A packing plant lifts small wrapped goods off a moving belt and sets them, turned the right way, into trays. It needs a three-arm delta picking robot, hung from a frame over the belt, that also turns the goods about the upright axis. The plant runs its lines in long shifts and repairs them with its own fitters. A worn joint must be renewable in place with hand tools, and wear must not call for regular resetting. If the power fails, the arms must not drop.

About 100 robots are needed a year. Amplifiers and controller stand in a separate cabinet, whose two leads end in bayonet plugs to MIL-DTL-26482, 14-19 for power and 16-26 for signals.

| Need | Target or limit |
|---|---|
| Payload with gripper | 1 kg, centred 50 mm below the tool face |
| Working cylinder | 360 mm diameter, 90 mm high |
| Its floor | at most 560 mm below the mounting face |
| Pace | 170 picks a minute, 140 m/s², 8 m/s |
| Tool turning | 360° each way, 3 N·m, 1,800°/s |
| Repeatability | 0.05 mm |
| Circle swept by all moving parts | at most 750 mm diameter |
| Rise above the mounting face | at most 160 mm |
| Mass | at most 30 kg |
| Supply | 220 V single phase; motors rated 1,300 W in all |
| Surroundings | dust and splashes, IP54, 0 to 45 °C |
| Frame | six M10 bolts in three pairs, 120° apart; each pair 172 mm out from the centre, 40 and 68 mm to one side |
| Gripper | four M4 on a 20 mm circle, 3 mm dowel on the same circle, 8 mm pilot |

# The design

**What a pick asks of the robot**

One kilogram at 140 m/s² is 140 N sideways, 50 mm below the tool face; with its weight I carry 150 N. Everything that moves adds to this, so motors and cables stay on the fixed base.

**1. Link lengths from the working cylinder**

The shoulders stand 140 mm from the centre. Upper arms are 180 mm, forearms 400 mm, and each pair of wrist balls sits 27.5 mm from the tool axis. This covers 360 × 100 mm, with its floor 504 mm below the mounting face. At that height, forearms of 310 mm would fail: with the tool at the far lower rim of the cylinder, the wrist is 504 mm from the shoulder, and 180 + 310 is 490. A longer upper arm would give platform and payload a longer lever on the shoulder drives, whose peak torque has only 4 N·m to spare.

**2. Shoulder drives: 20:1**

I estimate 68 N·m peak and 17.6 N·m rms at each shoulder, still to be tested. A 400 W servo gives 1.27 N·m rated and 3.8 peak, at up to 6,000 rpm.

- At 10:1 the peak is 38 N·m: too weak.
- At 30:1 the arm turns at only 1,200°/s: too slow.
- At 20:1 it gives 24 N·m rated and 72 peak after losses, at up to 1,800°/s.

The bought planetary reducer is rated 50 N·m, 90 peak. Its flange bearing carries the arm without an outboard bearing, if the maker's tilting limit allows. A spring-applied brake holds 1.3 × 20 = 26 N·m without current.

**3. Getting heat out of sealed covers**

Vents would let splashes in, and a plastic cover would hold the heat. The drive covers are therefore aluminium castings with 3 mm walls. Two aluminium saddles on each shoulder motor pass heat through soft pads to opposite flats of the cover. With an estimated 49 W lost and 0.9 K/W, the motor reaches 45 + 44 = 89 °C. A breather in the lid lets the air expand.

**4. Upper arms**

Each is milled from 7075, 20 mm deep in the plane of swing and 10 mm thick. Where the hub's blend ends, 149 mm from the elbow, the peak moment is 72 × 149/180 = 60 N·m. On a section modulus of 667 mm³ that is 89 MPa. At the cylinder's rim the forearms also lean sideways, by 180 in 400 mm. With 315 N in both bars that adds 2 × 315 × 0.45 × 149/333 = 127 MPa. Together, 216 MPa is well below yield, but above the 160 or so that 7075 bears in endless reversal: the real load cycle must be worked out, and the arm thickened if it fails. Seven M5 screws of class 12.9 hold the arm by friction: 7 × 8.5 kN × 0.15 × 15.75 mm = 140 N·m.

**5. Forearms that are their own springs**

Coil springs between the bars would keep the ball joints closed, but they are loose parts that tire and get caught. Instead, two bridges draw each pair of 10 × 7 mm aluminium bars together and lock. Each bar bends 0.93 mm at its pivots, 35 mm from the balls:

F = 6EIδ / [a²(3L − 4a)] = 88 N on each ball.

After 0.3 mm of wear in one cup, an estimated 40 N is left on its ball, so nothing is reset. The 10 mm balls are chromed steel and the cups acetal. At the largest pull, 315 N, a ball stud's 5 mm neck sees 315 × 6.5/12.3 = 166 MPa, and its tempered steel yields at 650 or more. Fatigue at the fillet, under the chrome, is still to be reckoned; it may ask for a thicker neck.

**6. Turning the tool from above**

A motor on the platform would add 0.84 kg in bought motor and gearbox parts alone, or 118 N at full acceleration, and a moving cable. The fourth motor, 100 W with a 10:1 reducer, therefore stands in the middle of the base. It drives the tool through two universal joints in phase and a telescope.

- From pose to pose the crosses are 304 to √(404² + 180²) = 442 mm apart. The telescope is drawn 5 to 143 mm from its assembly length; its ends lie at −8.6 and 156.
- The joints bend by up to 31°.
- The limited peak of 3.8 N·m becomes 3.8/cos 31° = 4.4 N·m between the bent joints; the 8 mm ball spline there is rated 5.5. The drive's 8 mm steel stub sees 38 MPa.

**7. Platform and spindle**

Two 7901 angular contact bearings, back to back, act 14.4 mm apart. The side load puts 140 × (56.3 + 14.4)/14.4 = 687 N on the lower one, against 1,770 N static.

**8. Base and brackets**

The base is a 19 mm steel plate, with cable channels milled down to an 8 mm floor. Aluminium of equal bending stiffness would be 27 mm thick and half as heavy. The robot is hung once, so I spend some of the mass allowance on the thinner plate. Steel brackets carry the shoulders; one dowel places each and a second, in a slot, aims it.

**9. Cables and sensors**

Looms run up a duct in each drive cover, along lidded channels and up to two sockets: mains potential in one, brakes and feedback in the other. No cable runs on an arm. Each motor has an absolute encoder. Unplugging the signal lead loses the turn count; gauge pins then master the axes.

**Making, at 100 a year**

- Base: cut from plate, faced, ground; seats and holes cut last.
- Brackets, arms, bars, bridges, platform, connector box: milled, with flat faces and few set-ups.
- Housings, shafts, ball studs, cups, spindle: turned from bar.
- Drive covers: investment cast, fed through three ribs that also take the screws; rim milled.
- Top cover: moulded in PC-ABS, tapering about 1.1° a side. Its mould is the least-used tool here.
- Lid: laser-cut sheet. Gaskets: cut foam. Encoder caps: sintered nylon.
- Bought: reducers, motor kits, brakes, bearings, ball spline, sockets, heat pads, buffers, screws.

**Assembly and service**

1. Build the motors; fit the fourth drive in the base.
2. Fit reducers, motors and saddles to the brackets.
3. Press each arm's dowel into the bare arm, since pressing it into a mounted reducer would load the bearing. Screw on the arms and bolt the brackets to the base.
4. Lay the looms; fit lid, connector box, sockets and top cover.
5. Build the platform and telescope; clamp them in.
6. Fit the drive covers.
7. Hold each pair of bars on its balls, close the bridges, squeeze the bars to the stops and lock the screws.
8. Master the axes.

To renew a cup, a fitter takes out four M3 screws, opens both bridges, lifts off the bars and presses in a new cup.

**Check against the brief**

| Target | Verdict |
|---|---|
| 1 kg payload | To be tested: arms, studs and spindle bearings hold a single peak by the sums above, but fatigue, bearing life in long shifts and the tilting load on the reducers' output bearings aren't worked out, and must be before release |
| Cylinder; floor | Met: 360 × 100 mm; 504 mm |
| 170 picks, 140 m/s² | To be tested; peak torque has only 4 N·m spare |
| 8 m/s | Missed in part. The elbow does 31.4 × 0.18 = 5.7 m/s. Along an arm's line the tool gets 1.54 times that at the bottom centre, 8.7 m/s, but only 1.07 times, about 6 m/s, high up on the far side. A lower ratio would take torque the shoulders can't spare. Does the buyer accept this, though 140 m/s² from rest to rest over 360 mm peaks at √(140 × 0.36) = 7.1 m/s and the tool does only 1.13 × 5.7 = 6.4 high over the centre? |
| Tool turning | Met for 1,800°/s and 360° each way. 3 N·m is to be tested: the motor gives 0.32 × 10 = 3.2 before losses |
| 0.05 mm | Missed by the sum, still to be tested: 3 arcmin of reducer play is 0.16 mm at the elbow. The shoulders need preloaded reducers without play, at a higher price; their torque, speed and heat must be checked, as preload adds friction and the gears have only 3 K to spare |
| Swept circle | Met: 660 mm |
| Rise | Met: 143 mm |
| Mass | Met: about 25 kg |
| Supply | Met: 3 × 400 + 100 = 1,300 W |
| IP54 | To be tested |
| 0 to 45 °C | To be tested: the shoulders' gears are estimated at 87 °C, against a limit of 90; the fourth motor, under a plastic cover, isn't worked out |
| Frame, gripper and plugs | Met: M10 at 172 mm, 40 and 68 to one side; four M4 and a 3 mm dowel on 20 mm, 8 mm pilot; sockets 14-19 and 16-26 |
| No drop without power | Met by the shoulder brakes: each holds 26 N·m, while all that hangs from the elbows, payload included, is an estimated 3 kg at most, or 30 × 0.18 = 5.4 N·m if one arm bore it all |
| Joints renewed in place, no resetting | Met for the ball joints; wear rate to be tested. Met for the universal joints and the spindle only by exchanging whole units, as the needle cups are staked in and the spindle's bearings bonded into the platform. The telescope comes out by two pinch bolts, the platform by one and the bridges' twelve screws; then the tool turn is mastered anew. Both belong among the plant's spares. A worn shoulder needs a new reducer; how to exchange it in place isn't shown yet and must be laid down |

One hazard and two trade-offs remain. The arms' stop screws are bare steel, for slow moves and released brakes, not a crash at speed, which could break an arm and throw pieces. Buffers can't cure this: in the 8° from the lowest working angle to the stop, 25 mm at the elbow, they would brake an arm from 5.7 m/s at 5.7²/(2 × 0.025) = 650 m/s², and the ball joints are made for 140. The robot must run inside a guard that holds such pieces and stops it when opened. Its panels, and its openings for belt and trays, are still to be worked out with the plant, to suit the frame and the line. The model that follows has none of the changes asked for here and in the table yet; the guard, the reducers, the sums still missing in the payload's row and the buyer's answer on speed hold up its release. The drawn-out telescope winds up by an estimated 1.4° under 3 N·m. Rated torque and speed without pause lose an estimated 77 W in each shoulder, which warms its gears by 65 K: to 85 °C in a room of 20 °C, but to 110 °C in one of 45. The controller must therefore reckon the loss from current and speed, which the model doesn't provide for yet, and slow the picks when its mean passes a limit, which falls evenly from 77 W at 20 °C to 49 W at 45 °C. The fitter is to enter the room's highest temperature.

design.py (build123d, millimetres) builds the pieces and their assembly, and ends with product, the parts list, where each made piece names the folder of its shop programs. Its other words: bodies: what moves as one, the first standing still; joins: how the copies of a body hold; joints: a tree, each at 0 in the pose drawn; stops: copies that meet at the end of a range; loops: pins that close a linkage; couples: gears, screws, belts and cables; order: each copy with the way it comes from, and how far; show: about six seconds of the product at work; stands: false if it is held, hung or bolted down; mounted: what a wall, door or bench holds; carries: the load of its use; yearly: how many are made in a year; spec: the ratings, loads, sizes and flows of such a product; drives: what moves each axis; tools: tool points with their payload; harnesses: wires and cables with their ends, holds and runs, cut to length. Part 1 of 3:

FILE: design.py
"""Four-axis delta picking robot: 360 mm working diameter, 1 kg payload, hung from a frame."""
import math
from types import SimpleNamespace as Sizes

from build123d import *


# ---------------------------------------------------------------- linkage
LEGS = (0, 120, 240)
SHOULDER_R = 140
UPPER_ARM, ARM_W, FOREARM = 180, 20, 400
WRIST_R = 27.5  # tool axis to each pair of wrist balls
BALL_SPAN = 42  # between the two balls of a pair
ARM_DROOP = 9.5
ARM_RANGE = (-38, 88)  # degrees below level, half a degree inside the stop screws
# The working cylinder, 360 across and 100 high, begins 5 below the pose and takes -26 to 80; the controller keeps the tool in it, also while it stops.
# The shoulders limit one another: one arm reaches its upper end only with the other two lowered, as an elbow can't fold under 37 degrees,
# and all three together run from 7 to 49, between the telescope's buffers. Each range is listed as if it stood alone
TOOL_TURN = 80
ELBOW_R = SHOULDER_R + UPPER_ARM * math.cos(math.radians(ARM_DROOP))
FOREARM_SLOPE = math.degrees(math.acos((ELBOW_R - WRIST_R) / FOREARM))
WRIST_Z = 18  # wrist balls above the tool face
SHOULDER_Z = WRIST_Z + FOREARM * math.sin(math.radians(FOREARM_SLOPE)) + UPPER_ARM * math.sin(math.radians(ARM_DROOP))

# ---------------------------------------------------------------- fasteners and fits
PITCH = {2: 0.4, 3: 0.5, 4: 0.7, 5: 0.8, 8: 1.25, 10: 1.5}
CLEARANCE = {2: 2.4, 3: 3.4, 4: 4.5, 5: 5.5, 8: 9}
COUNTERBORE = {2: 5, 3: 6.5, 4: 7.5, 5: 9.2, 8: 14}
CAP_HEAD = {2: (3.8, 1.5), 3: (5.5, 2.5), 4: (7, 3), 5: (8.5, 4), 8: (13, 6)}  # ISO 4762: head, key
SINK_D = 6.72  # head of an ISO 10642 M3
BUTTON_D, BUTTON_H = 5.7, 1.65  # head of an ISO 7380 M3
LOCK_WASHERS = {3: Sizes(d=6.2, t=0.8), 4: Sizes(d=7.6, t=0.9)}  # DIN 127 B
BEARINGS = {"698": (8, 19, 6), "6000": (10, 26, 8), "6902": (15, 28, 7), "7901": (12, 24, 6)}
# Screws, ball studs and the lock nut go in with a dry locking and sealing patch on their threads
LEAD_IN = 0.4
SPIGOT_PLAY, SHIELD_PLAY, BOND_GAP, RUNNING_PLAY = 0.03, 0.08, 0.05, 0.06
SEAT_PRESS, PIN_PRESS = 0.005, 0.02  # k5 shaft, undersize reamer
FLANGE_PLAY, DOWEL_PRESS = 0.1, 0.03  # room for spigot and dowel to enter a reducer's flange together; undersize reamer for an h8 dowel
GASKET, GASKET_FITTED, GASKET_PLAY = 1.5, 1, 0.2  # foam: free, squeezed, and its room in a rebate
DRAFT = 0.55
CUT = Mode.SUBTRACT


def polar(radius, angle):
    return radius * math.cos(math.radians(angle)), radius * math.sin(math.radians(angle))


def ring(diameter, count, start=0):
    return [polar(diameter / 2, start + 360 * k / count) for k in range(count)]


def round_legs(points):
    """Points of the first leg, repeated on all three."""
    return [polar(math.hypot(x, y), leg + math.degrees(math.atan2(y, x))) for leg in LEGS for x, y in points]


# ---------------------------------------------------------------- bracket and drive cover: x inward, y up, z along the drive
BRACKET_FACE, BRACKET_T, BRACKET_W = 6.5, 18, 100
BRACKET_TOP, BRACKET_HIP, BRACKET_TIP_R = 57, 29.5, 14
STOP_SCREWS = [polar(45, 120), polar(45, 290)]
COVER_SCREWS, COVER_SCREW_SEAT = ring(100, 3, 30), 4.5 - BRACKET_T  # sunk, so that the arm passes over them
BRACKET_BOLTS, BRACKET_DOWELS = (-38, 0, 38), (-19, 19)  # along the top edge
ARM_GAUGE_D = 6  # mastering, with the other two arms lowered: the arm is level when it rests on a gauge pin in this hole
ARM_GAUGE = (-42, -(ARM_W + ARM_GAUGE_D) / 2)
BRACKET_DEPTHS = Sizes(flange=10, stop=12, bolt=11.5, dowel=9, gauge=9)  # of its blind holes
COVER_ROOT_AF, COVER_END_AF, COVER_ROOT_R, COVER_END_R = 98, 89, 9, 5
COVER_L, COVER_WALL, COVER_EDGE_R = 205, 3, 1.2
COVER_ROOF, COVER_RIDGE_R = 10, 40  # the end falls away above and below a rounded ridge
COVER_RIB_D, COVER_BLEND_R, COVER_THREAD = 12.8, 2, 13  # a rib in every second corner takes a screw, and presses the gasket all round it
COVER_PAD_D, COVER_GASKET_AF = 8, 99  # bare pads on the ribs stand on the bracket, through closed holes in the gasket
DUCT_X, DUCT_L = (11, 47), 44  # cable duct from the cover up to the base
DRIVE_TURN = -60  # sockets under the duct, reducer screws clear of the stop screws

# ---------------------------------------------------------------- base: z = 0 is its underside
BASE_T, BASE_Z = 19, SHOULDER_Z + BRACKET_TOP
LOBE_END, LOBE_FRONT, LOBE_BACK = 194, 5.5, 85
LOBE_CORNER_R, LOBE_ROOT_R = 3, 100
MOUNT_HOLES = round_legs([(172, 40), (172, 68)])  # M10, for the overhead frame
BASE_BOLTS = round_legs([(SHOULDER_R - x, BRACKET_FACE + BRACKET_T / 2) for x in BRACKET_BOLTS])
BASE_DOWELS = round_legs([(SHOULDER_R - x, BRACKET_FACE + BRACKET_T / 2) for x in BRACKET_DOWELS])
DOWEL_SLOTS, DOWEL_HOLES = BASE_DOWELS[::2], BASE_DOWELS[1::2]  # a bracket's inner dowel places it; the outer one, in a slot, only aims it
DOWEL_SLOT_W, DOWEL_SLOT_L, DOWEL_SLOT_DEPTH = 6.03, 8, 9
TOP_THREAD, FLOOR_THREAD = 7.5, 7  # tapped depths in the deck and the channels' floor
BOLT_SEAT = 10.5  # floor of the bracket bolts' counterbores
CABLE_HOLES, CABLE_HOLE_D = round_legs([(111, 49)]), 30
CHANNEL_W, CHANNEL_FLOOR, WELL_D = 20, 8, 76  # cable channels, and the fourth drive's well
TRENCH_Y, SIGNAL_X, POWER_X = 63, -38, 13  # the channel under the connector box, and its two sockets
CHANNELS = [[CABLE_HOLES[0], (62, TRENCH_Y), (SIGNAL_X, TRENCH_Y), (-54, 50), (-76, 50), CABLE_HOLES[1]],  # round the second bracket's bolt
            [CABLE_HOLES[2], (63, -2), (63, 40), (42, TRENCH_Y)],
            [(-16, 22), (SIGNAL_X, TRENCH_Y)], [(0, 22), (POWER_X, TRENCH_Y)], [(20, 20), (20, TRENCH_Y)]]
CHANNEL_CLIPS = [((60, 66), 270), ((-65, 53), 270), ((10, -84), 150), ((66, 28), 180)]  # cable's middle, way to the screw
CLIP_D, CLIP_W, CLIP_T, CLIP_ARM, CLIP_END, CLIP_BAY_D = 6, 10, 1.2, 10.5, 15.5, 15
CLIP_RISE, CLIP_GRIP = CLIP_D / 2 + CLIP_T, 2 * CLIP_T + 0.2
CLIP_SCREWS = [(x + polar(CLIP_ARM, way)[0], y + polar(CLIP_ARM, way)[1]) for (x, y), way in CHANNEL_CLIPS]
EARTH_STUD, SCREEN_STUD, RING_LUG_T = (21, 38), (SIGNAL_X, TRENCH_Y), 0.8
SEAL_W, WELL_LAP, SCREW_LINE = 4, 2, CHANNEL_W / 2 + 6.5  # the gaskets' land round the channels, what the well has more, screws outside it
LID_T, LID_R, LID_HOLE_AF = 1.9, 3, 70
LID_CORNERS = [(137, 84), (-56, 84), (-56, 72), (-73, 72), (-73, 98), (-124, 98), (-124, 58), (-28, -62), (-28, -102), (-40, -112), (-40, -147), (0, -147),
               (85, -8), (85, 24), (137, 24)]  # clear of the brackets' bolts
LID_SCREWS = round_legs([(125, 32.5), (125, 65.5)]) + [(60, TRENCH_Y + SCREW_LINE), (79.5, 15), (41, -67), (-65, 67), (-84, 35)]
VENT_AT, VENT_D, VENT_H = (-3, -105), 24, 4  # the sealed covers breathe here as they warm and cool
VENT_HOLE_D, VENT_BARB = 16, 1.5

# ---------------------------------------------------------------- top cover and connector box
TOWER_ROOT_AF, TOWER_END_AF, TOWER_R, TOWER_H, TOWER_EDGE_R = 78, 72.5, 5, 140, 3
TOWER_SCREWS, TOWER_EAR_W, TOWER_EAR_T, TOWER_PAD_D = ring(96, 3, 30), 12, 3, 9
BOX_LEFT, BOX_RIGHT, BOX_W, BOX_H, BOX_SLANT, BOX_R, BOX_EDGE_R = -56, 38, 42, 30, 12, 3, 1.5
BOX_SCREWS = [(-11, TRENCH_Y - SCREW_LINE), (-11, TRENCH_Y + SCREW_LINE), (32, TRENCH_Y + SCREW_LINE)]
BOX_SEAT, BOX_ROOM, BOX_ROOMS_X = 22, 22, [(-40, -23), (2, 20)]  # the slack of signal and power leads lies on either side of an earthed wall
POWER_SOCKET = Sizes(at=(POWER_X, TRENCH_Y), flange=28.6, holes=23, barrel=22.2, rear=20.6, bore=21.5, pins=(1, 6, 12))  # MIL-DTL-26482 14-19
SIGNAL_SOCKET = Sizes(at=(SIGNAL_X, TRENCH_Y), flange=31, holes=24.6, barrel=25.4, rear=23.8, bore=24.5, pins=(1, 9, 16))  # MIL-DTL-26482 16-26
SOCKETS = (POWER_SOCKET, SIGNAL_SOCKET)  # 20 of room between the plugs' coupling rings
SOCKET_FLANGE_T, SOCKET_FRONT, SOCKET_REAR, SOCKET_THREAD = 1.6, 12, 7, 6.5
SERVICE_LIFT = 60  # the leads let a socket be held that far above its seat
SOCKET_GASKET, SOCKET_Z = 0.8, BOX_H + 0.65  # free, and the flange on it when squeezed

# ---------------------------------------------------------------- reducers: z = 0 is the mounting face
REDUCER = Sizes(ratio=20, first=5, pilot=64, nose=18, flange=86, pcd=79, screw=4, screws=8, body=68, length=62, gears=54,
                face=40, face_pcd=31.5, face_screw=5, face_holes=8, recess=20, collar=34)  # output face: ISO 9409-1-31.5
WRIST_REDUCER = Sizes(ratio=10, first=None, pilot=47, nose=12, flange=72, pcd=67, screw=3, screws=4, body=48, length=42, gears=39,
                      face=28, face_pcd=20, face_screw=3, face_holes=6, recess=12, collar=22)
REDUCER_FLANGE_T, FACE_PROUD, ADAPTER_L, SEAL_L, OUTPUT_BEARING_L, STAGE_L, COLLAR_L = 4, 1.5, 22, 4, 8, 12, 12
SEAL_LIP = 1  # the lip, free, is that much smaller than the output flange
CLAMP_BELOW, CLIP_BELOW = 10, 7  # clamp screw and cable clip, from the motor face

# ---------------------------------------------------------------- servo motors: z = 0 is the flange face
MOTOR = Sizes(frame=64, corner=80, flange=8, pilot=50, pcd=70, screw=4, body=62, length=68, front="6902", rear="6000", wave=1.4,
              stator=50, gap=30, stack=42, stack_z=17, slots=12, poles=10, seat=16, shoulder=19, neck=13, shaft=14, shaft_l=24,
              shield=10, shield_screw=3, shield_thread=7, shield_pcd=56, board_z=113, o_ring=53)  # 60 mm servo flange
WRIST_MOTOR = Sizes(frame=42, corner=54, flange=6, pilot=30, pcd=46, screw=3, body=40, length=56, front="698", rear="698", wave=1,
                    stator=32, gap=20, stack=32, stack_z=15, slots=12, poles=10, seat=10, shoulder=11.2, neck=9.6, shaft=7.98, shaft_l=20,
                    shield=12, shield_screw=2, shield_thread=5, shield_pcd=36, board_z=68, o_ring=33)  # 40 mm servo flange
PILOT_L, FRONT_BEARING_Z, SHIELD_SPIGOT, SHIELD_SEAT, END_WINDING, AIR_GAP = 2.5, 2, 2, 6, 5, 0.5
TAIL_D, NOTCH_W, NOTCH_L, SHIELD_BACK_THREAD = 7.97, 7, 9, 6
BRAKE_D, BRAKE_L, BRAKE_DISC_T, BRAKE_PLATE_T, BRAKE_GAP, BRAKE_HUB_D, BRAKE_HUB_L = 56, 27, 5, 3, 0.15, 14, 10
BRAKE_Z, BRAKE_SCREWS, BRAKE_SOCKET_TURN = MOTOR.length + MOTOR.shield, ring(48, 3, 0), 20
KEY_W, KEY_L, KEY_DEPTH, KEY_Z = 2, 8, 1.2, BRAKE_Z + BRAKE_HUB_L / 2
HEADER, HEADER_L = 8.4, 10  # Micro-Fit headers of stator and brake
CARRIER_FOOT, CHIP_ROOM_D = 3, 20
MAGNET_D, MAGNET_T, MAGNET_GAP, MAGNET_SEAT = 6, 2.5, 2.3, 1.5  # magnetised across its diameter
BOARD_D, BOARD_T, BOARD_SCREWS, BOARD_HOLE_D, BOARD_PLUG_Y, BOARD_TURN = 34, 1.6, ring(27, 2), 2.2, 10.3, -30
CAP_D, CAP_H, CAP_WALL, CAP_GAP, CAP_WINDOW_W = 40, 11, 2, 0.6, 13
STANDOFF_AF, STANDOFF_L, STANDOFF_STUD, STANDOFF_THREAD = 4, 6, 5, 4  # two brass M2 standoffs clamp the board and carry the cap

# ---------------------------------------------------------------- heat saddles, in the frame of a shoulder's motor
# Two saddles, screwed to each shoulder motor on heat paste, carry its heat through soft pads into opposite flats of the aluminium cover.
# They follow the cover's taper, so that it meets the pads' slip film only in its last 32 of travel.
SADDLE_W, SADDLE_Z, SADDLE_SCREWS, SADDLE_SEAT = 34, (8.5, 67.5), [(0, 14), (0, 62)], 35.5
PAD_T, PAD_FITTED, PAD_L = 3, 2.3, 58
COVER_TAPER = (COVER_ROOT_AF - COVER_END_AF) / 2 / COVER_L
SADDLE_SLOPE = math.degrees(math.atan(COVER_TAPER))
SADDLE_TOP = COVER_ROOT_AF / 2 - COVER_WALL - PAD_FITTED - COVER_TAPER * (REDUCER.length + sum(SADDLE_Z) / 2 - GASKET_FITTED)
SADDLE_FACE = Pos(SADDLE_TOP, 0, sum(SADDLE_Z) / 2) * Rot(0, 90 - SADDLE_SLOPE, 0)

# ---------------------------------------------------------------- upper arm: x along it, z toward the drive
ARM_T, HUB_D, HUB_FRONT, HUB_BLEND_R = 10, 45, 8, 22
ARM_SLOT, ARM_SLOT_W = (77, 135), 5.5
ARM_TIP_D, ARM_TIP_L = 19, 20
ARM_SPIGOT_L, ARM_SEAT = 3, -1
ARM_SPIGOT_D = REDUCER.recess - FLANGE_PLAY
# The dowel, of class h8, is pressed into the bare arm until it meets the anvil under the hub's front, where the disc later shuts it in.
# Its free end slides into the H7 hole of the reducer's ISO 9409-1 flange, and stays off the floor.
ARM_DOWEL_D, ARM_DOWEL_L = 5, 18
ARM_DOWEL_HOLE_D = ARM_DOWEL_D - DOWEL_PRESS
DISC_T, DISC_SPIGOT_D, DISC_SPIGOT_L, DISC_RECESS, DISC_SINK = 4, 14, 2, 2.5, 2

# ---------------------------------------------------------------- ball joints, forearm bars and bridges
# 300 N in a bar bends a neck with 160 MPa; the studs are turned from tempered bar, which yields at 650 or more.
BALL_D, STUD_NECK_D, STUD_BLEND_R, STUD_COLLAR_D, STUD_COLLAR_L, STUD_FLATS, STUD_THREAD_L = 10, 5, 1.5, 9, 3, 8, 8
STUD_SEAT = (BALL_SPAN - ARM_TIP_L) / 2  # ball's centre to the face it is screwed against
CUP_RIM, CUP_D, CUP_L, CUP_NOSE_D, CUP_HOLE_D, CUP_PRESS = 2, 13, 4.5, 10, 4, 0.06
BAR_W, BAR_T, EYE_D, EYE_BLEND_R = 10, 7, 17.5, 12
EYE_PAD, EYE_RAMP = 1.5, 8  # the eye backs its cup past the ball's equator, where the bar's force passes
BRIDGE_AT, LUG_D, LUG_BLEND_R = 35, 11, 3.5
BRIDGES = (BRIDGE_AT, FOREARM - BRIDGE_AT)
PIVOT_D, BUSH_D, BUSH_L, BUSH_FLANGE_T = 6, 7, 4.5, 0.5
PLATE_T, POST_D, POST_AT, POST_THREAD = 4, 8.5, 9.5, 9
PLATE_IN = BAR_W / 2 + BUSH_FLANGE_T + 0.05
PLATE_OUT = PLATE_IN + PLATE_T
# The bars are the springs that keep the cups on the balls. Each plate of a bridge holds one pin and is slotted for the other. A pair of bars is
# squeezed in the middle, with 60 N, until the pins stop at the ends of their slots, and the screws lock them there; they hold 570 N.
# That springs each bar 0.93 inward at its pivots, with 38 MPa, and seats each cup with 88 N. Under the largest pull in a bar, 315 N, 75 N are left
# and the cup bears 26 MPa at most; after 0.3 of wear in a cup, 40 N are left. The bars take up wear by themselves, and nothing is set again.
BRIDGE_SLOT = (-0.2, 2)  # the pin's slot, from the balls' span to the stop
BRIDGE_SET = 0.1  # drawn before the squeeze, with the pins hard against their bushes and the bars straight
BRIDGE_TURN = (180, 0, 0)  # which end of its bridges each leg has the outer screw at
WASHER_T = 0.5

# ---------------------------------------------------------------- platform and spindle: z = 0 is the wrist balls' plane
PLATFORM_D, PLATFORM_Z, PLATFORM_LUG_H, PLATFORM_BLEND_R, PLATFORM_EDGE = 37.5, (-12, 6), 10, 3.5, 0.8
# Two angular contact bearings, back to back and preloaded by the lock nut, act 14.4 apart. 140 N sideways, 50 under the flange,
# puts 690 N on the lower one, whose static rating is 1770 N.
SPINDLE_D, SPINDLE_BORE, SPINDLE_BEARING_W = BEARINGS["7901"]
SPINDLE_BEARING_Z = -10.5
CIRCLIP_Z, CIRCLIP_T, CIRCLIP_GROOVE_D, CIRCLIP_GROOVE_W = SPINDLE_BEARING_Z + 2 * SPINDLE_BEARING_W, 1.2, 25.2, 1.3  # DIN 472
SPACER_D, SPACER_L, NUT_D, NUT_T, NUT_PITCH = 15, 2, 22, 4, 1
FLANGE_D, FLANGE_Z = 30, (-WRIST_Z, 4 - WRIST_Z)
TOOL_SCREWS, TOOL_DOWEL, TOOL_PILOT_D = ring(20, 4, 45), polar(10, 0), 8  # four M4, a 3 mm dowel
TOOL_GAUGE, TOOL_GAUGE_D, TOOL_GAUGE_L = (FLANGE_D / 2, 0), 3, 6  # mastering: a gauge pin through the flange's notch into the platform

# ---------------------------------------------------------------- universal joints: z = 0 is the cross, x the line of a yoke's ears
YOKE_D, YOKE_GAP, YOKE_FLOOR, YOKE_ROOT_R = 20, 13, 12, 2.3
EAR_D, EAR_NECK, EAR_BLEND_R = 11.5, 7, 2.5
# The yokes are of steel that is left soft for staking. Three clamp their shafts: an M4 bolt at 4.7 kN levers 7.5 kN onto the shaft, which holds 9 N m and 2.2 kN of pull,
# with 70 MPa of shear in the yoke's thread and 60 MPa in the thin wall beside it.
# The peak torque of 3.8 N m gives 38 MPa in a steel stub. Between the joints it is 4.4 N m at the rim, where they bend by 31 degrees:
# 16 MPa in the sleeve's stub, and 2.7 MPa in the bond of the fourth yoke.
STUB_D, STUB_L, CLAMP_PLAY = 8, 8.8, 0.02
STUB_HUB, TUBE_HUB = Sizes(bore=STUB_D, end=21), Sizes(bore=12.5, end=19)
SLIT_W, PINCH_AT, PINCH_SEAT = 1, (6.4, (YOKE_FLOOR + STUB_HUB.end) / 2), 4
SIGHT_D, SIGHT_Z = 2.5, 18  # opposite the slit
PEG_Z, PEG_TURNS, PEG_L, PEG_HOLE_D = 15.5, (45, 225), 5, 3.1  # two set screws pin the bonded yoke
# The crosses swing in needle cups without play; the peak torque puts 300 N on each. A cup is pressed below the face of its ear, and the ear
# is staked over its chamfer in two places. The stakes shear at 1.2 kN, three times what a pin pushes with when the drives stall on the buffer.
CROSS_AF, CROSS_T, CROSS_CORNER, CROSS_PIN_D, CROSS_PIN_L, CROSS_HOLE_D = 10.9, 8, 2, 4, 7, 3  # the hole vents the pins' seats
CROSS_LEAD_IN, NEEDLE_CUP_D, NEEDLE_CUP_L, NEEDLE_CUP_WALL, NEEDLE_CUP_AT = 0.3, 7, 4, 0.5, 5.5
NEEDLE_CUP_END = NEEDLE_CUP_AT + NEEDLE_CUP_L
STAKE_W, STAKE_DEPTH, STAKE_PUNCH_D = 3, 0.3, 8.5
DRIVE_STUB_L, DRIVE_STUB_T, DRIVE_COLLAR_D = 8, 4, 13
STUB_SPIGOT_D = WRIST_REDUCER.recess - FLANGE_PLAY
# The stub's dowel is pressed in until it is level with the spigot's end. It slides into the H7 hole of the reducer's flange, and stays off the floor.
STUB_DOWEL_D, STUB_DOWEL_L = 3, 8
STUB_DOWEL_HOLE_D = STUB_DOWEL_D - DOWEL_PRESS
WRIST_FACE_Z = BASE_Z + CHANNEL_FLOOR - WRIST_REDUCER.nose - FACE_PROUD
UPPER_CROSS_Z = WRIST_FACE_Z - DRIVE_STUB_L - STUB_HUB.end
LOWER_CROSS_UP = 29
LOWER_CROSS_Z = WRIST_Z + LOWER_CROSS_UP

# ---------------------------------------------------------------- telescope
# The working cylinder draws it out by 5 to 143. 13 further in, it meets a polyurethane buffer that takes 2.5 J in 2.4 of travel.
# 13 further out, the spline's end washer lifts a ring against a steel spring, which takes 4.2 J in 13.8 and closes at 560 N and 1010 MPa;
# a fall from the top with the brakes released, 1 kg and no friction brings 3.5 J. Three stalled drives pull with 1.0 kN through the closed spring,
# the nut's sleeve and its cap: 115 MPa in the end screw and 1.1 MPa in the tube's shorter bond. With the cap off, spline, nut and spring draw out as one.
# The brass end washer runs in the tube as a second guide, 55 or more from the nut. Drawn out by 143, spline (170 N m/rad), housing and tube
# wind up by 1.4 degrees under 3 N m, and a pack of 1 kg, 100 square, rings at 44 Hz.
SLEEVE_D, SLEEVE_L, SLEEVE_FOOT_D, SLEEVE_FLARE = 14.5, 26, 18, 4.5
SLEEVE_FLOOR, SLEEVE_STUB_L, SLEEVE_BORE = 2, 6.8, 9  # hollow, for the spline's end screw
TUBE_D, TUBE_BORE, TUBE_L = 12, 10, 170
TUBE_SOCKET_D = TUBE_D + 0.3  # 0.15 of epoxy all round
HOUSING_D, HOUSING_EDGE = 16, 1.3
HOUSING_SOCKET, HOUSING_WEB, WEB_BORE, BUFFER_ROOM_D, BUFFER_ROOM_L = 25, 2, 10.5, 14, 40
HEAD_D, HEAD_PITCH, HEAD_THREAD, NUT_PROUD = 20, 1, 10, 0.5  # the housing's head; the nut stands proud of it, so that the cap clamps it
NUT_CAP_D, NUT_CAP_FLATS, NUT_CAP_T, NUT_CAP_SKIRT, NUT_CAP_BORE, NUT_CAP_RELIEF = 25, 24, 1.5, 9, 9, 2
SPLINE_D, SPLINE_L, SPLINE_THREAD, SPLINE_NUT_D, SPLINE_NUT_L, SPLINE_BALL_D, SPLINE_TRACKS = 8, 250, 11, 15, 25, 1.6, ring(8.6, 2)
BUFFER_D, BUFFER_WIRE, TOP_BUFFER_L, SPLINE_PASS_D = 13.5, 2.5, 8, 8.4
THRUST_RING_T, NUT_WASHER_T, END_WASHER_D, END_WASHER_BORE, END_WASHER_T = 1.2, 1.6, TUBE_BORE - 0.1, 4.1, 3
BUFFER_L = BUFFER_ROOM_L - THRUST_RING_T
BUFFER_FLOOR = HOUSING_SOCKET + HOUSING_WEB
NUT_SEAT = BUFFER_FLOOR + BUFFER_ROOM_L
HOUSING_L = NUT_SEAT + NUT_WASHER_T + SPLINE_NUT_L - NUT_PROUD
SLEEVE_Z = LOWER_CROSS_Z + TUBE_HUB.end
TUBE_Z = SLEEVE_Z + SLEEVE_FLOOR
HOUSING_Z = TUBE_Z + TUBE_L - HOUSING_SOCKET
SPLINE_Z = UPPER_CROSS_Z - YOKE_FLOOR - SPLINE_L
SPLINE_NUT_Z = HOUSING_Z + NUT_SEAT + NUT_WASHER_T
THRUST_RING_Z, TOP_BUFFER_Z = HOUSING_Z + BUFFER_FLOOR, UPPER_CROSS_Z - STUB_HUB.end - TOP_BUFFER_L
TELESCOPE_RANGE = (SPLINE_NUT_Z + SPLINE_NUT_L + NUT_CAP_T - TOP_BUFFER_Z, THRUST_RING_Z - SPLINE_Z)


# ================================================================ features
def chamfered(profile):
    """A turned profile of (diameter, z) or (diameter, z, chamfer), as plain (diameter, z) corners."""
    points = []
    for k, (d, z, *size) in enumerate(profile):
        for other in (profile[k - 1], profile[(k + 1) % len(profile)]) if size else ():
            share = size[0] / math.hypot((other[0] - d) / 2, other[1] - z)
            points.append((d + (other[0] - d) * share, z + (other[1] - z) * share))
        points += [] if size else [(d, z)]
    return points


def turn(profile, mode=Mode.ADD):
    with BuildSketch(Plane.XZ) as half:
        Polygon(*[(d / 2, z) for d, z in chamfered(profile)], align=None)
    revolve(half.sketch, Axis.Z, mode=mode)


def sleeve(bore, outside, z0, z1, chamfer_size=None):
    edge = (chamfer_size,) if chamfer_size else ()
    return [(bore, z0), (outside, z0, *edge), (outside, z1, *edge), (bore, z1)]


def rounds(diameter, z0, z1, at=((0, 0),), mode=Mode.ADD, plane=Plane.XY):
    with Locations(*[plane.location * Pos(x, y, (z0 + z1) / 2) for x, y in at]):
        Cylinder(diameter / 2, abs(z1 - z0), mode=mode)


def holes(diameter, z0, z1, at=((0, 0),), plane=Plane.XY):
    rounds(diameter, z0, z1, at, CUT, plane)


def tapped(size, face, end, at, plane=Plane.XY):
    """Tapped holes, drilled two pitches past the thread."""
    holes(size, face, end, at, plane)
    holes(size - PITCH[size], face, end + math.copysign(2 * PITCH[size], end - face), at, plane)


def lead_in(diameter, face, inward, at=((0, 0),), size=LEAD_IN):
    with Locations(*[Pos(x, y, face + inward * size / 2) for x, y in at]):
        Cone(*(diameter / 2 + size, diameter / 2)[::inward], size, mode=CUT)


def block(x, y, z, mode=Mode.ADD, place=Location()):
    with Locations(place * Pos(sum(x) / 2, sum(y) / 2, sum(z) / 2)):
        Box(x[1] - x[0], y[1] - y[0], z[1] - z[0], mode=mode)


def about(size):
    return -size / 2, size / 2


def raised(sketch, z0, z1, mode=Mode.ADD):
    extrude(Pos(0, 0, z0) * sketch, z1 - z0, dir=(0, 0, 1), mode=mode)


def hexagon(across_flats, radius=0, z=0):
    with BuildSketch(Plane.XY.offset(z)) as outline:
        RegularPolygon(across_flats / 2, 6, major_radius=False, rotation=30)
        if radius:
            fillet(outline.vertices(), radius)
    return outline.sketch


def square_flange(motor):
    with BuildSketch() as outline:
        Rectangle(motor.frame, motor.frame)
        Circle(motor.corner / 2, mode=Mode.INTERSECT)
    return outline.sketch


def strips(paths, width):
    for path in paths:
        for (x0, y0), (x1, y1) in zip(path, path[1:]):
            with Locations(((x0 + x1) / 2, (y0 + y1) / 2)):
                SlotCenterToCenter(math.hypot(x1 - x0, y1 - y0), width, rotation=math.degrees(math.atan2(y1 - y0, x1 - x0)))


def turned_piece(profile):
    with BuildPart() as piece:
        turn(profile)
    return piece.part


# ================================================================ frame and covers
def base_outline():
    root = (LOBE_BACK + LOBE_FRONT / 2) / math.cos(math.radians(30))
    with BuildSketch() as outline:
        Polygon(*round_legs([(root, LOBE_FRONT), (LOBE_END, LOBE_FRONT), (LOBE_END, LOBE_BACK)]), align=None)
        fillet(outline.vertices().sort_by_distance((0, 0, 0))[:3], LOBE_ROOT_R)
        fillet(outline.vertices().sort_by_distance((0, 0, 0))[-6:], LOBE_CORNER_R)
    return outline.sketch


def channel_outline(lap=0):
    """The well and the channels; with a lap, what reaches that far past them and the cable holes."""
    with BuildSketch() as outline:
        Circle(WELL_D / 2 + (lap and lap + WELL_LAP))
        strips(CHANNELS, CHANNEL_W + 2 * lap)
        with Locations(*CLIP_SCREWS):
            Circle(CLIP_BAY_D / 2 + lap)
        if lap:
            with Locations(*CABLE_HOLES):
                Circle(CABLE_HOLE_D / 2 + lap)
    return outline.sketch


def dowel_slots():
    with BuildSketch() as slots:
        for at, leg in zip(DOWEL_SLOTS, LEGS):
            with Locations(at):
                SlotOverall(DOWEL_SLOT_L, DOWEL_SLOT_W, rotation=leg)
    return slots.sketch


def box_outline():
    front, back = TRENCH_Y - BOX_W / 2, TRENCH_Y + BOX_W / 2
    with BuildSketch() as outline:
        Polygon((BOX_LEFT, front), (BOX_RIGHT - BOX_W * math.tan(math.radians(BOX_SLANT)), front), (BOX_RIGHT, back), (BOX_LEFT, back), align=None)
        fillet(outline.vertices(), BOX_R)
    return outline.sketch


def box_room(lap=0):
    """The cable rooms in the box, and the lid's windows under them; with a lap, what reaches that far past them and the sockets' bores."""
    with BuildSketch() as room:
        strips([[(x, TRENCH_Y) for x in ends] for ends in BOX_ROOMS_X], CHANNEL_W + 2 * lap)
        for socket in SOCKETS if lap else ():
            with Locations(socket.at):
                Circle(socket.bore / 2 + lap)
    return room.sketch


def reducer_screws(reducer, turned=0):
    return ring(reducer.pcd, reducer.screws, 180 / reducer.screws + turned)


def face_holes(reducer):
    """The holes of a reducer's output face: the dowel's, then the screws'."""
    points = ring(reducer.face_pcd, reducer.face_holes)
    return points[:1], points[1:]


WRIST_DRIVE_TURN = 30  # its sockets face a corner of the top cover
FLANGE_SCREWS, WELL_SCREWS = reducer_screws(REDUCER, DRIVE_TURN), reducer_screws(WRIST_REDUCER, WRIST_DRIVE_TURN)


def make_base():
    with BuildPart() as base:
        raised(base_outline(), 0, BASE_T)
        chamfer(base.edges().group_by(Axis.Z)[0] + base.edges().group_by(Axis.Z)[-1], LEAD_IN)
        raised(channel_outline(), CHANNEL_FLOOR, BASE_T, CUT)
        raised(channel_outline(SEAL_W), BASE_T - GASKET_FITTED, BASE_T, CUT)
        holes(WRIST_REDUCER.pilot, 0, BASE_T)
        lead_in(WRIST_REDUCER.pilot, CHANNEL_FLOOR, -1)
        holes(CABLE_HOLE_D, 0, BASE_T, CABLE_HOLES)
        holes(CLEARANCE[8], 0, BASE_T, BASE_BOLTS)
        holes(COUNTERBORE[8], BOLT_SEAT, BASE_T, BASE_BOLTS)
        holes(6, 0, BASE_T, DOWEL_HOLES)
        raised(dowel_slots(), 0, DOWEL_SLOT_DEPTH, CUT)
        holes(10, 0, BASE_T, MOUNT_HOLES)
        tapped(3, CHANNEL_FLOOR, CHANNEL_FLOOR - FLOOR_THREAD, WELL_SCREWS + [SCREEN_STUD])
        tapped(4, CHANNEL_FLOOR, CHANNEL_FLOOR - FLOOR_THREAD, CLIP_SCREWS + [EARTH_STUD])
        tapped(4, BASE_T, BASE_T - TOP_THREAD, TOWER_SCREWS)
        tapped(3, BASE_T, BASE_T - TOP_THREAD, BOX_SCREWS + LID_SCREWS)
    return base.part


def tower_section(across_flats, radius, z=0):
    return Rot(0, 0, 30) * hexagon(across_flats, radius, z)


def lid_outline():
    with BuildSketch() as outline:
        Polygon(*LID_CORNERS, align=None)
        fillet(outline.vertices(), LID_R)
    return outline.sketch


def lid_windows():
    raised(box_room(), 0, LID_T, CUT)
    raised(tower_section(LID_HOLE_AF, 3), 0, LID_T, CUT)


def make_channel_lid():
    with BuildPart() as lid:
        raised(lid_outline(), 0, LID_T)
        lid_windows()
        holes(VENT_HOLE_D, 0, LID_T, [VENT_AT])
        holes(CLEARANCE[3], 0, LID_T, LID_SCREWS + BOX_SCREWS)
        lead_in(CLEARANCE[3], LID_T, -1, LID_SCREWS, (SINK_D - CLEARANCE[3]) / 2)  # ISO 10642
        holes(CLEARANCE[4], 0, LID_T, TOWER_SCREWS)
    return lid.part


def make_lid_gasket():
    """Lines the lid over the well and the channels, and seals in the base's rebate."""
    with BuildPart() as gasket:
        raised(channel_outline(SEAL_W - GASKET_PLAY), 0, GASKET)
        lid_windows()
        holes(VENT_HOLE_D + 2 * VENT_BARB, 0, GASKET, [VENT_AT])
    return gasket.part


def make_breather():
    with BuildPart() as plug:
        turn([(0, VENT_H), (VENT_D, VENT_H), (VENT_D, 0), (VENT_HOLE_D + 0.3, 0), (VENT_HOLE_D + 0.3, -LID_T), (VENT_HOLE_D + VENT_BARB, -LID_T),
              (VENT_HOLE_D - 1, -LID_T - VENT_BARB), (VENT_HOLE_D - 4, -LID_T - VENT_BARB), (VENT_HOLE_D - 4, VENT_H / 2), (0, VENT_H / 2)])
        fillet(plug.edges().group_by(Axis.Z)[-1], VENT_H / 2)
    return plug.part


def bracket_outline():
    side = BRACKET_W / 2
    with BuildSketch() as outline:
        Polygon((side, BRACKET_TOP), (-side, BRACKET_TOP), (-side, -BRACKET_HIP),
                (0, -BRACKET_HIP - side * math.tan(math.radians(30))), (side, -BRACKET_HIP), align=None)
        fillet(outline.vertices().group_by(Axis.Y)[1], 3)
        fillet(outline.vertices().group_by(Axis.Y)[0], BRACKET_TIP_R)
    return outline.sketch


def make_bracket():
    top = Plane((0, BRACKET_TOP, -BRACKET_T / 2), x_dir=(1, 0, 0), z_dir=(0, 1, 0))
    with BuildPart() as bracket:
        raised(bracket_outline(), -BRACKET_T, 0)
        holes(REDUCER.pilot, -BRACKET_T, 0)
        chamfer(bracket.edges().group_by(Axis.Z)[0] + bracket.edges().group_by(Axis.Z)[-1].sort_by(Axis.Y)[:-1], LEAD_IN)  # square where the gasket meets the base
        holes(CLEARANCE[5], -BRACKET_T, 0, COVER_SCREWS)
        holes(COUNTERBORE[5], -BRACKET_T, COVER_SCREW_SEAT, COVER_SCREWS)
        tapped(REDUCER.screw, 0, -BRACKET_DEPTHS.flange, FLANGE_SCREWS)
        tapped(8, -BRACKET_T, BRACKET_DEPTHS.stop - BRACKET_T, STOP_SCREWS)
        holes(ARM_GAUGE_D, -BRACKET_T, BRACKET_DEPTHS.gauge - BRACKET_T, [ARM_GAUGE])
        tapped(8, 0, -BRACKET_DEPTHS.bolt, [(x, 0) for x in BRACKET_BOLTS], top)
        holes(6, 0, -BRACKET_DEPTHS.dowel, [(x, 0) for x in BRACKET_DOWELS], top)
    return bracket.part


def cover_section(across_flats, radius, z, wall):
    with BuildSketch(Plane.XY.offset(z)) as section:
        add(hexagon(across_flats - 2 * wall, radius - wall))
        if wall:
            with Locations(*COVER_SCREWS):
                Circle(COVER_RIB_D / 2, mode=CUT)
            fillet(section.vertices(Select.LAST), COVER_BLEND_R)
    return section.sketch


def cover_body(wall=0):
    """The drive cover's outside, or with a wall the room in it."""
    with BuildPart() as body:
        loft([cover_section(COVER_ROOT_AF, COVER_ROOT_R, 0, wall), cover_section(COVER_END_AF, COVER_END_R, COVER_L, wall)], ruled=True)
        ridge, fall = COVER_L - wall, BRACKET_W * math.tan(math.radians(COVER_ROOF))
        with BuildSketch(Plane.YZ) as side:
            Polygon((-BRACKET_W, -1), (BRACKET_W, -1), (BRACKET_W, ridge - fall), (0, ridge), (-BRACKET_W, ridge - fall), align=None)
            fillet(side.vertices().sort_by(Axis.Y)[-1], COVER_RIDGE_R)
        extrude(amount=BRACKET_W, both=True, mode=Mode.INTERSECT)
        flanks = [face for face in body.faces() if abs(face.normal_at().Z) < 0.1]
        fillet([edge for face in flanks for edge in face.edges() if edge.center().Z > ridge - fall], COVER_EDGE_R)
    return body.part


DUCT_GASKET, DUCT_TOP, DUCT_FOOT = 3, BRACKET_TOP - 1.82, 20  # squeezed 25 to 39% along the duct's draft
DUCT_GASKET_LAP, COVER_GASKET_LAP = 1, 0.3  # past each side of the wall; and the cover gasket, pressed against the base


def duct_body(wall=0):
    with BuildPart() as duct:
        with BuildSketch():
            with Locations((sum(DUCT_X) / 2, DUCT_TOP)):
                Rectangle(DUCT_X[1] - DUCT_X[0] - 2 * wall, DUCT_TOP - DUCT_FOOT, align=(Align.CENTER, Align.MAX))
        extrude(amount=DUCT_L - wall, taper=DRAFT)
        end = duct.edges().group_by(Axis.Z)[-1].sort_by(Axis.X)
        fillet([end[0], end[-1]], COVER_EDGE_R)
    return duct.part


def cover_outside():
    with BuildPart() as outside:
        add(cover_body())
        add(duct_body())
        fillet([edge for edge in outside.edges(Select.NEW) if edge.center().Z > 1], COVER_EDGE_R)
    return outside.part


def cover_shell():
    with BuildPart() as duct_room:
        add(duct_body(COVER_WALL))
        holes(COVER_RIB_D, 0, DUCT_L, COVER_SCREWS)
    with BuildPart() as shell:
        add(cover_outside())
        add([cover_body(COVER_WALL), duct_room.part], mode=CUT)
    return shell.part


def make_drive_cover():
    with BuildPart() as cover:
        add(cover_shell())
        rounds(COVER_PAD_D, -GASKET_FITTED, 0, COVER_SCREWS)
        tapped(5, -GASKET_FITTED, COVER_THREAD - GASKET_FITTED, COVER_SCREWS)
    return cover.part


def make_cover_gasket():
    with BuildPart() as gasket:
        raised(hexagon(COVER_GASKET_AF, COVER_ROOT_R), 0, GASKET)
        block((DUCT_X[0] - DUCT_GASKET_LAP, COVER_GASKET_AF / 2), (DUCT_FOOT, BRACKET_TOP + COVER_GASKET_LAP), (0, GASKET))
        holes(REDUCER.flange + 2 * GASKET_PLAY, 0, GASKET)
        holes(COVER_PAD_D + GASKET_PLAY, 0, GASKET, COVER_SCREWS)
    return gasket.part


def make_duct_gasket():
    """Its two ends are flush with the cover's rim, and press into the cover gasket."""
    with BuildPart() as gasket:
        for out, mode in ((DUCT_GASKET_LAP, Mode.ADD), (-COVER_WALL - DUCT_GASKET_LAP, CUT)):
            block((DUCT_X[0] - out, DUCT_X[1] + out), (0, DUCT_L + out), (0, DUCT_GASKET), mode)
    return gasket.part


def tower_foot():
    with BuildSketch() as foot:
        strips([[(0, 0), point] for point in TOWER_SCREWS], TOWER_EAR_W)
    return foot.sketch


def tower_body(wall=0):
    with BuildPart() as body:
        loft([tower_section(size - 2 * wall, TOWER_R - wall / 2, z) for size, z in ((TOWER_ROOT_AF, 0), (TOWER_END_AF, TOWER_H - wall))], ruled=True)
        fillet(body.edges().group_by(Axis.Z)[-1], TOWER_EDGE_R - wall / 2)
    return body.part


def make_top_cover():
    with BuildPart() as cover:
        add(tower_body())
        raised(tower_foot(), 0, TOWER_EAR_T)
        rounds(TOWER_PAD_D, -GASKET_FITTED, 0, TOWER_SCREWS)  # pads that stand on the lid, through the gasket
        add(tower_body(COVER_WALL), mode=CUT)
        holes(CLEARANCE[4], -GASKET_FITTED, TOWER_EAR_T, TOWER_SCREWS)
    return cover.part


def make_top_gasket():
    with BuildPart() as gasket:
        raised(tower_section(TOWER_ROOT_AF, TOWER_R), 0, GASKET)
        raised(tower_section(LID_HOLE_AF, 3), 0, GASKET, CUT)
        holes(TOWER_PAD_D + 0.6, 0, GASKET, TOWER_SCREWS)
    return gasket.part


def socket_screws(socket):
    return [(socket.at[0] + x, socket.at[1] + y) for x in about(socket.holes) for y in about(socket.holes)]


def make_connector_box():
    with BuildPart() as box:
        raised(box_outline(), 0, BOX_H)
        fillet(box.edges().group_by(Axis.Z)[-1], BOX_EDGE_R)
        raised(box_room(), 0, BOX_ROOM, CUT)
        raised(box_room(SEAL_W), 0, GASKET_FITTED, CUT)
        for socket in SOCKETS:
            holes(socket.bore, 0, BOX_H, [socket.at])
            tapped(3, BOX_H, BOX_H - SOCKET_THREAD, socket_screws(socket))
        holes(CLEARANCE[3], 0, BOX_H, BOX_SCREWS)
        holes(COUNTERBORE[3], BOX_SEAT, BOX_H, BOX_SCREWS)
    return box.part


def make_box_gasket():
    with BuildPart() as gasket:
        raised(box_room(SEAL_W - GASKET_PLAY), 0, GASKET)
        raised(box_room(), 0, GASKET, CUT)
    return gasket.part


def contacts(socket):
    """Its rings of contacts, from the middle outward."""
    return [ring(k * socket.rear / 3, count) for k, count in enumerate(socket.pins)]


def socket_flange(socket):
    with BuildSketch() as flange:
        RectangleRounded(socket.flange, socket.flange, 3)
        with GridLocations(socket.holes, socket.holes, 2, 2):
            Circle(1.6, mode=CUT)
    return flange.sketch


def make_socket(socket):
    with BuildPart() as shell:
        raised(socket_flange(socket), 0, SOCKET_FLANGE_T)
        rounds(socket.barrel, 0, SOCKET_FRONT)
        rounds(socket.rear, -SOCKET_REAR, 0)
        for angle in LEGS:  # bayonet pins
            rounds(2, 0, socket.barrel / 2 + 1.2, [(0, SOCKET_FRONT - 3)], plane=Plane.YZ.rotated((0, 0, angle)))
        holes(socket.barrel - 3, 4, SOCKET_FRONT)
        rounds(1, 4, SOCKET_FRONT - 2, sum(contacts(socket), []))
    return shell.part


def make_socket_gasket(socket):
    with BuildPart() as gasket:
        raised(socket_flange(socket), 0, SOCKET_GASKET)
        holes(socket.barrel, 0, SOCKET_GASKET)
    return gasket.part


def reducer_levels(reducer):
    """Heights of the output face, the output bearing, the gear room, and the end of the last stage."""
    bearing = SEAL_L - reducer.nose
    gears = bearing + OUTPUT_BEARING_L
    return -reducer.nose - FACE_PROUD, bearing, gears, gears + (STAGE_L + 6) * (2 if reducer.first else 1)


def clamp_screw_at(reducer, motor):
    return (reducer.collar + motor.shaft) / 4 - 0.5

def planets(reducer, ratio, z):
    """A carrier disc with three planets, for one stage of that ratio."""
    sun = reducer.gears / (ratio - 1)
    rounds(reducer.gears - 6, z + 0.5, z + 5.5)
    rounds((reducer.gears - sun) / 2 - 0.1, z + 5.5, z + 5.5 + STAGE_L, ring((reducer.gears + sun) / 2, 3))


def make_reducer_case(reducer, motor):
    _, bearing, gears, last = reducer_levels(reducer)
    top = reducer.length
    with BuildPart() as case:
        turn([(0, -reducer.nose), (reducer.pilot - SPIGOT_PLAY, -reducer.nose, LEAD_IN), (reducer.pilot - SPIGOT_PLAY, 0), (reducer.flange, 0),
              (reducer.flange, REDUCER_FLANGE_T), (reducer.body, REDUCER_FLANGE_T), (reducer.body, top - ADAPTER_L, 3), (0, top - ADAPTER_L)])
        raised(square_flange(motor), top - ADAPTER_L, top)
        holes(reducer.face + 1, -reducer.nose, 0)
        holes(reducer.gears, 1 - reducer.nose, last)
        holes(motor.shaft + 8, last, top)
        holes(reducer.collar + 6, top - COLLAR_L - 5, top)
        holes(motor.pilot, top - PILOT_L - 0.5, top)
        lead_in(motor.pilot, top, -1)
        turn(sleeve(motor.o_ring - 0.6, motor.o_ring + 3.6, top - 1.2, top), CUT)
        holes(CLEARANCE[reducer.screw], 0, REDUCER_FLANGE_T, reducer_screws(reducer))
        holes(motor.screw, top - 11, top, ring(motor.pcd, 4, 45))
        holes(8, 0, motor.frame, [(clamp_screw_at(reducer, motor), top - CLAMP_BELOW)], Plane.YZ)
        holes(4, 6.5 - motor.frame / 2, -motor.frame, [(-CLIP_ARM, top - CLIP_BELOW)], Plane.XZ)
    return case.part


def make_reducer_seal(reducer):
    with BuildPart() as seal:
        turn(sleeve(reducer.face - SEAL_LIP, reducer.gears, 1 - reducer.nose, SEAL_L - reducer.nose - 0.3))
        turn(sleeve(reducer.face + 3, reducer.gears - 3, 2 - reducer.nose, SEAL_L - reducer.nose), CUT)
    return seal.part


def make_output_ring(reducer, outer):
    _, z0, z1, _ = reducer_levels(reducer)
    race = (reducer.face + reducer.gears) / 2 - 2 + (RUNNING_PLAY if outer else 0)
    seat = reducer.gears if outer else reducer.face
    return turned_piece([(seat, z0), (race, z0), (race, z0 + 2), (race + 4, (z0 + z1) / 2), (race, z1 - 2), (race, z1), (seat, z1)])


def make_reducer_output(reducer):
    face, _, gears, _ = reducer_levels(reducer)
    with BuildPart() as output:
        turn(sleeve(0, reducer.face, face, gears + 1, LEAD_IN))
        planets(reducer, reducer.ratio / (reducer.first or 1), gears)
        holes(reducer.recess, face, face + 4)
        dowel, screws = face_holes(reducer)
        holes(reducer.face_screw, face, face + 8, screws)
        holes(reducer.face_screw, face, face + reducer.face_screw + 1, dowel)
    return output.part


def make_reducer_carrier(reducer):
    gears = reducer_levels(reducer)[2]
    with BuildPart() as carrier:
        rounds(reducer.gears / (reducer.ratio / reducer.first - 1), gears + 5.6, gears + STAGE_L + 7)
        planets(reducer, reducer.first, gears + STAGE_L + 6)
    return carrier.part


def make_reducer_input(reducer, motor):
    last, top = reducer_levels(reducer)[3], reducer.length - 4
    screw = [(clamp_screw_at(reducer, motor), reducer.length - CLAMP_BELOW)]
    with BuildPart() as hub:
        rounds(reducer.gears / ((reducer.first or reducer.ratio) - 1), last - STAGE_L - 0.4, last + 0.5)
        rounds(motor.shaft + 8 - RUNNING_PLAY, last + 0.5, top)
        rounds(reducer.collar, top - COLLAR_L, top)
        holes(motor.shaft, reducer.length - motor.shaft_l - 1, top)
        block(about(1), (0, reducer.collar), (top - COLLAR_L, top), CUT)
        holes(motor.screw, -reducer.collar, 0, screw, Plane.YZ)
        holes(CLEARANCE[motor.screw], 0, reducer.collar, screw, Plane.YZ)
        holes(CAP_HEAD[motor.screw][0] + 0.4, motor.screw, reducer.collar, screw, Plane.YZ)
    return hub.part


# ================================================================ servo motors
def shield_screws(motor):
    return ring(motor.shield_pcd, 4, 45)


def housing_profile(motor):
    bore, seat, width = BEARINGS[motor.front]
    pilot, inside = motor.pilot - SPIGOT_PLAY, FRONT_BEARING_Z + width
    easy = seat + SPIGOT_PLAY  # the bearing slides in on the rotor and is bonded, so that nothing is pressed through its balls
    return [(bore + 1, -PILOT_L), (pilot, -PILOT_L, LEAD_IN), (pilot, 0), (motor.corner, 0), (motor.corner, motor.flange), (motor.body, motor.flange),
            (motor.body, motor.length, LEAD_IN), (motor.stator, motor.length, LEAD_IN), (motor.stator, motor.stack_z), (motor.stator - 2, motor.stack_z),
            (motor.stator - 2, inside - 0.5), (easy, inside - 0.5, LEAD_IN), (easy, FRONT_BEARING_Z), (seat - 4, FRONT_BEARING_Z),
            (seat - 4, FRONT_BEARING_Z - 1), (bore + 1, FRONT_BEARING_Z - 1)]


def make_motor_housing(motor=MOTOR):
    with BuildPart() as housing:
        turn(housing_profile(motor))
        block(about(motor.frame), about(motor.frame), (-PILOT_L, motor.length), Mode.INTERSECT)
        block(about(NOTCH_W), (0, motor.body), (motor.length - NOTCH_L, motor.length), CUT)
        holes(CLEARANCE[motor.screw], 0, motor.flange, ring(motor.pcd, 4, 45))
        tapped(motor.shield_screw, motor.length, motor.length - motor.shield_thread, shield_screws(motor))
        if motor is MOTOR:
            holes(4, *about(motor.frame), SADDLE_SCREWS, Plane.YZ)
    return housing.part


def make_heat_saddle():
    with BuildPart() as saddle:
        block((0, COVER_ROOT_AF / 2), about(SADDLE_W), SADDLE_Z)
        split(bisect_by=Plane(SADDLE_FACE), keep=Keep.BOTTOM)
        holes(MOTOR.body, *SADDLE_Z)
        holes(CLEARANCE[4], 0, COVER_ROOT_AF, SADDLE_SCREWS, Plane.YZ)
        holes(COUNTERBORE[4], SADDLE_SEAT, COVER_ROOT_AF, SADDLE_SCREWS, Plane.YZ)
    return saddle.part


def make_heat_pad():
    with BuildPart() as pad:
        block(about(PAD_L), about(SADDLE_W), (0, PAD_T))
    return pad.part


def make_wrist_motor_housing():
    return make_motor_housing(WRIST_MOTOR)


def shield_profile(motor):
    bore, seat, width = BEARINGS[motor.rear]
    front, back, spigot = motor.length - SHIELD_SPIGOT, motor.length + motor.shield, motor.stator - SHIELD_PLAY
    floor = front + width + motor.wave
    chip_room = [(CHIP_ROOM_D, back), (CHIP_ROOM_D, back - 4), (bore + 2, back - 4)] if back == motor.board_z else [(bore + 2, back)]
    return [(seat, front, LEAD_IN), (spigot, front, LEAD_IN), (spigot, motor.length), (motor.body, motor.length), (motor.body, back, LEAD_IN),
            *chip_room, (bore + 2, floor), (seat, floor)]


def shield_notches(motor):
    with BuildSketch() as notches:
        strips([[(x, y), (1.5 * x, 1.5 * y)] for x, y in shield_screws(motor)], COUNTERBORE[motor.shield_screw])
    return notches.sketch


def make_end_shield(motor=MOTOR, screw=3, screws=BRAKE_SCREWS):
    back = motor.length + motor.shield
    with BuildPart() as shield:
        turn(shield_profile(motor))
        raised(shield_notches(motor), motor.length + SHIELD_SEAT, back, CUT)
        holes(CLEARANCE[motor.shield_screw], motor.length, back, shield_screws(motor))
        tapped(screw, back, back - SHIELD_BACK_THREAD, screws)
    return shield.part


def make_wrist_end_shield():
    return make_end_shield(WRIST_MOTOR, 2, ENCODER_SCREWS)


def shaft_profile(motor):
    (front, _, width), (rear, _, rear_width) = BEARINGS[motor.front], BEARINGS[motor.rear]
    front, rear = front + SEAT_PRESS, rear + SEAT_PRESS
    rotor_end, rear_z, end = motor.stack_z + motor.stack + 1, motor.length - SHIELD_SPIGOT, magnet_z(motor) + MAGNET_SEAT
    return [(0, -motor.shaft_l), (motor.shaft, -motor.shaft_l, LEAD_IN), (motor.shaft, FRONT_BEARING_Z - 1.5), (front, FRONT_BEARING_Z - 0.5),
            (front, FRONT_BEARING_Z + width), (motor.shoulder, FRONT_BEARING_Z + width), (motor.shoulder, motor.stack_z), (motor.seat, motor.stack_z),
            (motor.seat, rotor_end), (motor.neck, rotor_end + 2), (motor.neck, rear_z), (rear, rear_z), (rear, rear_z + rear_width),
            (TAIL_D, rear_z + rear_width + 2), (TAIL_D, end, 0.2), (MAGNET_D + 0.1, end), (MAGNET_D + 0.1, magnet_z(motor)), (0, magnet_z(motor))]


def magnet_z(motor):
    return motor.board_z - MAGNET_GAP - MAGNET_T


KEY_SEAT = Plane((0, TAIL_D / 2 - KEY_DEPTH, KEY_Z), x_dir=(0, 0, 1), z_dir=(0, 1, 0))
ENCODER_SCREWS = ring(2 * BOARD_SCREWS[0][0], 2, BOARD_TURN)


def make_motor_shaft():
    with BuildPart() as shaft:
        turn(shaft_profile(MOTOR))
        with BuildSketch(KEY_SEAT):  # DIN 6885 keyway for the brake hub
            SlotOverall(KEY_L, KEY_W)
        extrude(amount=KEY_W, mode=CUT)
    return shaft.part


def make_wrist_motor_shaft():
    return turned_piece(shaft_profile(WRIST_MOTOR))


def make_stator(motor):
    z = (motor.stack_z, motor.stack_z + motor.stack)
    with BuildPart() as stack:
        turn(sleeve(motor.gap, motor.stator - BOND_GAP, *z))
        for k in range(motor.slots):
            block((0, motor.gap / 2 + 1.2), about(1.2), z, CUT, Rot(0, 0, 360 * k / motor.slots))
    return stack.part


def header_mouth(motor):
    """Radius and height of the mouth of a stator's header, which faces the flange."""
    return motor.body / 2 + 0.3 + HEADER / 2, motor.stack_z + motor.stack + END_WINDING - HEADER_L


def header(radius, mouth, width, place=Location()):
    block(about(width), (radius - HEADER / 2, radius + HEADER / 2), (mouth, mouth + HEADER_L), place=place)
    block(about(width - 1.3), (radius - HEADER / 2 + 0.65, radius + HEADER / 2 - 0.65), (mouth, mouth + 6.2), CUT, place)


def make_windings(motor):
    z0, z1 = motor.stack_z, motor.stack_z + motor.stack
    radius, mouth = header_mouth(motor)
    with BuildPart() as windings:
        turn(sleeve(motor.gap + 2, motor.stator - 4, z0 - END_WINDING, z0, 1))
        turn(sleeve(motor.gap + 2, motor.stator - 4, z1, z1 + END_WINDING, 1))
        block(about(NOTCH_W - 0.6), (motor.gap / 2 + 2, radius), (z1 + 1.5, z1 + END_WINDING))  # potted neck
        header(radius, mouth, HEADER)
    return windings.part


def make_rotor(motor):
    z, outside = (motor.stack_z, motor.stack_z + motor.stack), motor.gap - 2 * AIR_GAP
    with BuildPart() as rotor:
        turn(sleeve(motor.seat + 0.03, outside, *z))
        for k in range(motor.poles):
            block((outside / 2 - 2, outside), about(0.6), z, CUT, Rot(0, 0, 360 * k / motor.poles))
    return rotor.part


BRAKE_MOUTH = BRAKE_Z + 12


def make_brake_body():
    coil = BRAKE_Z + BRAKE_DISC_T + BRAKE_PLATE_T + BRAKE_GAP
    radius, side = header_mouth(MOTOR)[0], Rot(0, 0, BRAKE_SOCKET_TURN)
    with BuildPart() as body:
        turn(sleeve(BRAKE_HUB_D + 1, BRAKE_D, coil, BRAKE_Z + BRAKE_L, 0.5))
        rounds(5.5, BRAKE_Z, coil, BRAKE_SCREWS)
        holes(3.2, BRAKE_Z, BRAKE_Z + BRAKE_L, BRAKE_SCREWS)
        block(about(4), (BRAKE_D / 2 - 1, radius), (BRAKE_MOUTH + 6.5, BRAKE_MOUTH + HEADER_L), place=side)
        header(radius, BRAKE_MOUTH, HEADER - 3, side)
    return body.part


def make_brake_plate():
    with BuildPart() as plate:
        turn(sleeve(BRAKE_HUB_D + 1, BRAKE_D - 0.5, BRAKE_Z + BRAKE_DISC_T, BRAKE_Z + BRAKE_DISC_T + BRAKE_PLATE_T))
        holes(5.6, BRAKE_Z, BRAKE_Z + BRAKE_L, BRAKE_SCREWS)
    return plate.part


def make_brake_disc():
    with BuildPart() as disc:
        rounds(40, BRAKE_Z, BRAKE_Z + BRAKE_DISC_T)
        rounds(BRAKE_HUB_D, BRAKE_Z, BRAKE_Z + BRAKE_HUB_L)
        holes(8, BRAKE_Z, BRAKE_Z + BRAKE_HUB_L)
        block(about(KEY_W), (0, 5), (BRAKE_Z, BRAKE_Z + BRAKE_HUB_L), CUT)
    return disc.part


CARRIER_Z = BRAKE_Z + BRAKE_L
CARRIER = [(CHIP_ROOM_D, CARRIER_Z), (BRAKE_D, CARRIER_Z, LEAD_IN), (BRAKE_D, CARRIER_Z + CARRIER_FOOT), (CAP_D, CARRIER_Z + CARRIER_FOOT),
           (CAP_D, MOTOR.board_z, LEAD_IN), (CHIP_ROOM_D, MOTOR.board_z, LEAD_IN)]


def make_encoder_carrier():
    with BuildPart() as carrier:
        turn(CARRIER)
        holes(3.2, CARRIER_Z, MOTOR.board_z, BRAKE_SCREWS)
        holes(2, CARRIER_Z, MOTOR.board_z, ENCODER_SCREWS)
    return carrier.part


def make_encoder_board():
    with BuildPart() as board:
        rounds(BOARD_D, 0, BOARD_T)
        holes(BOARD_HOLE_D, 0, BOARD_T, BOARD_SCREWS)
    return board.part
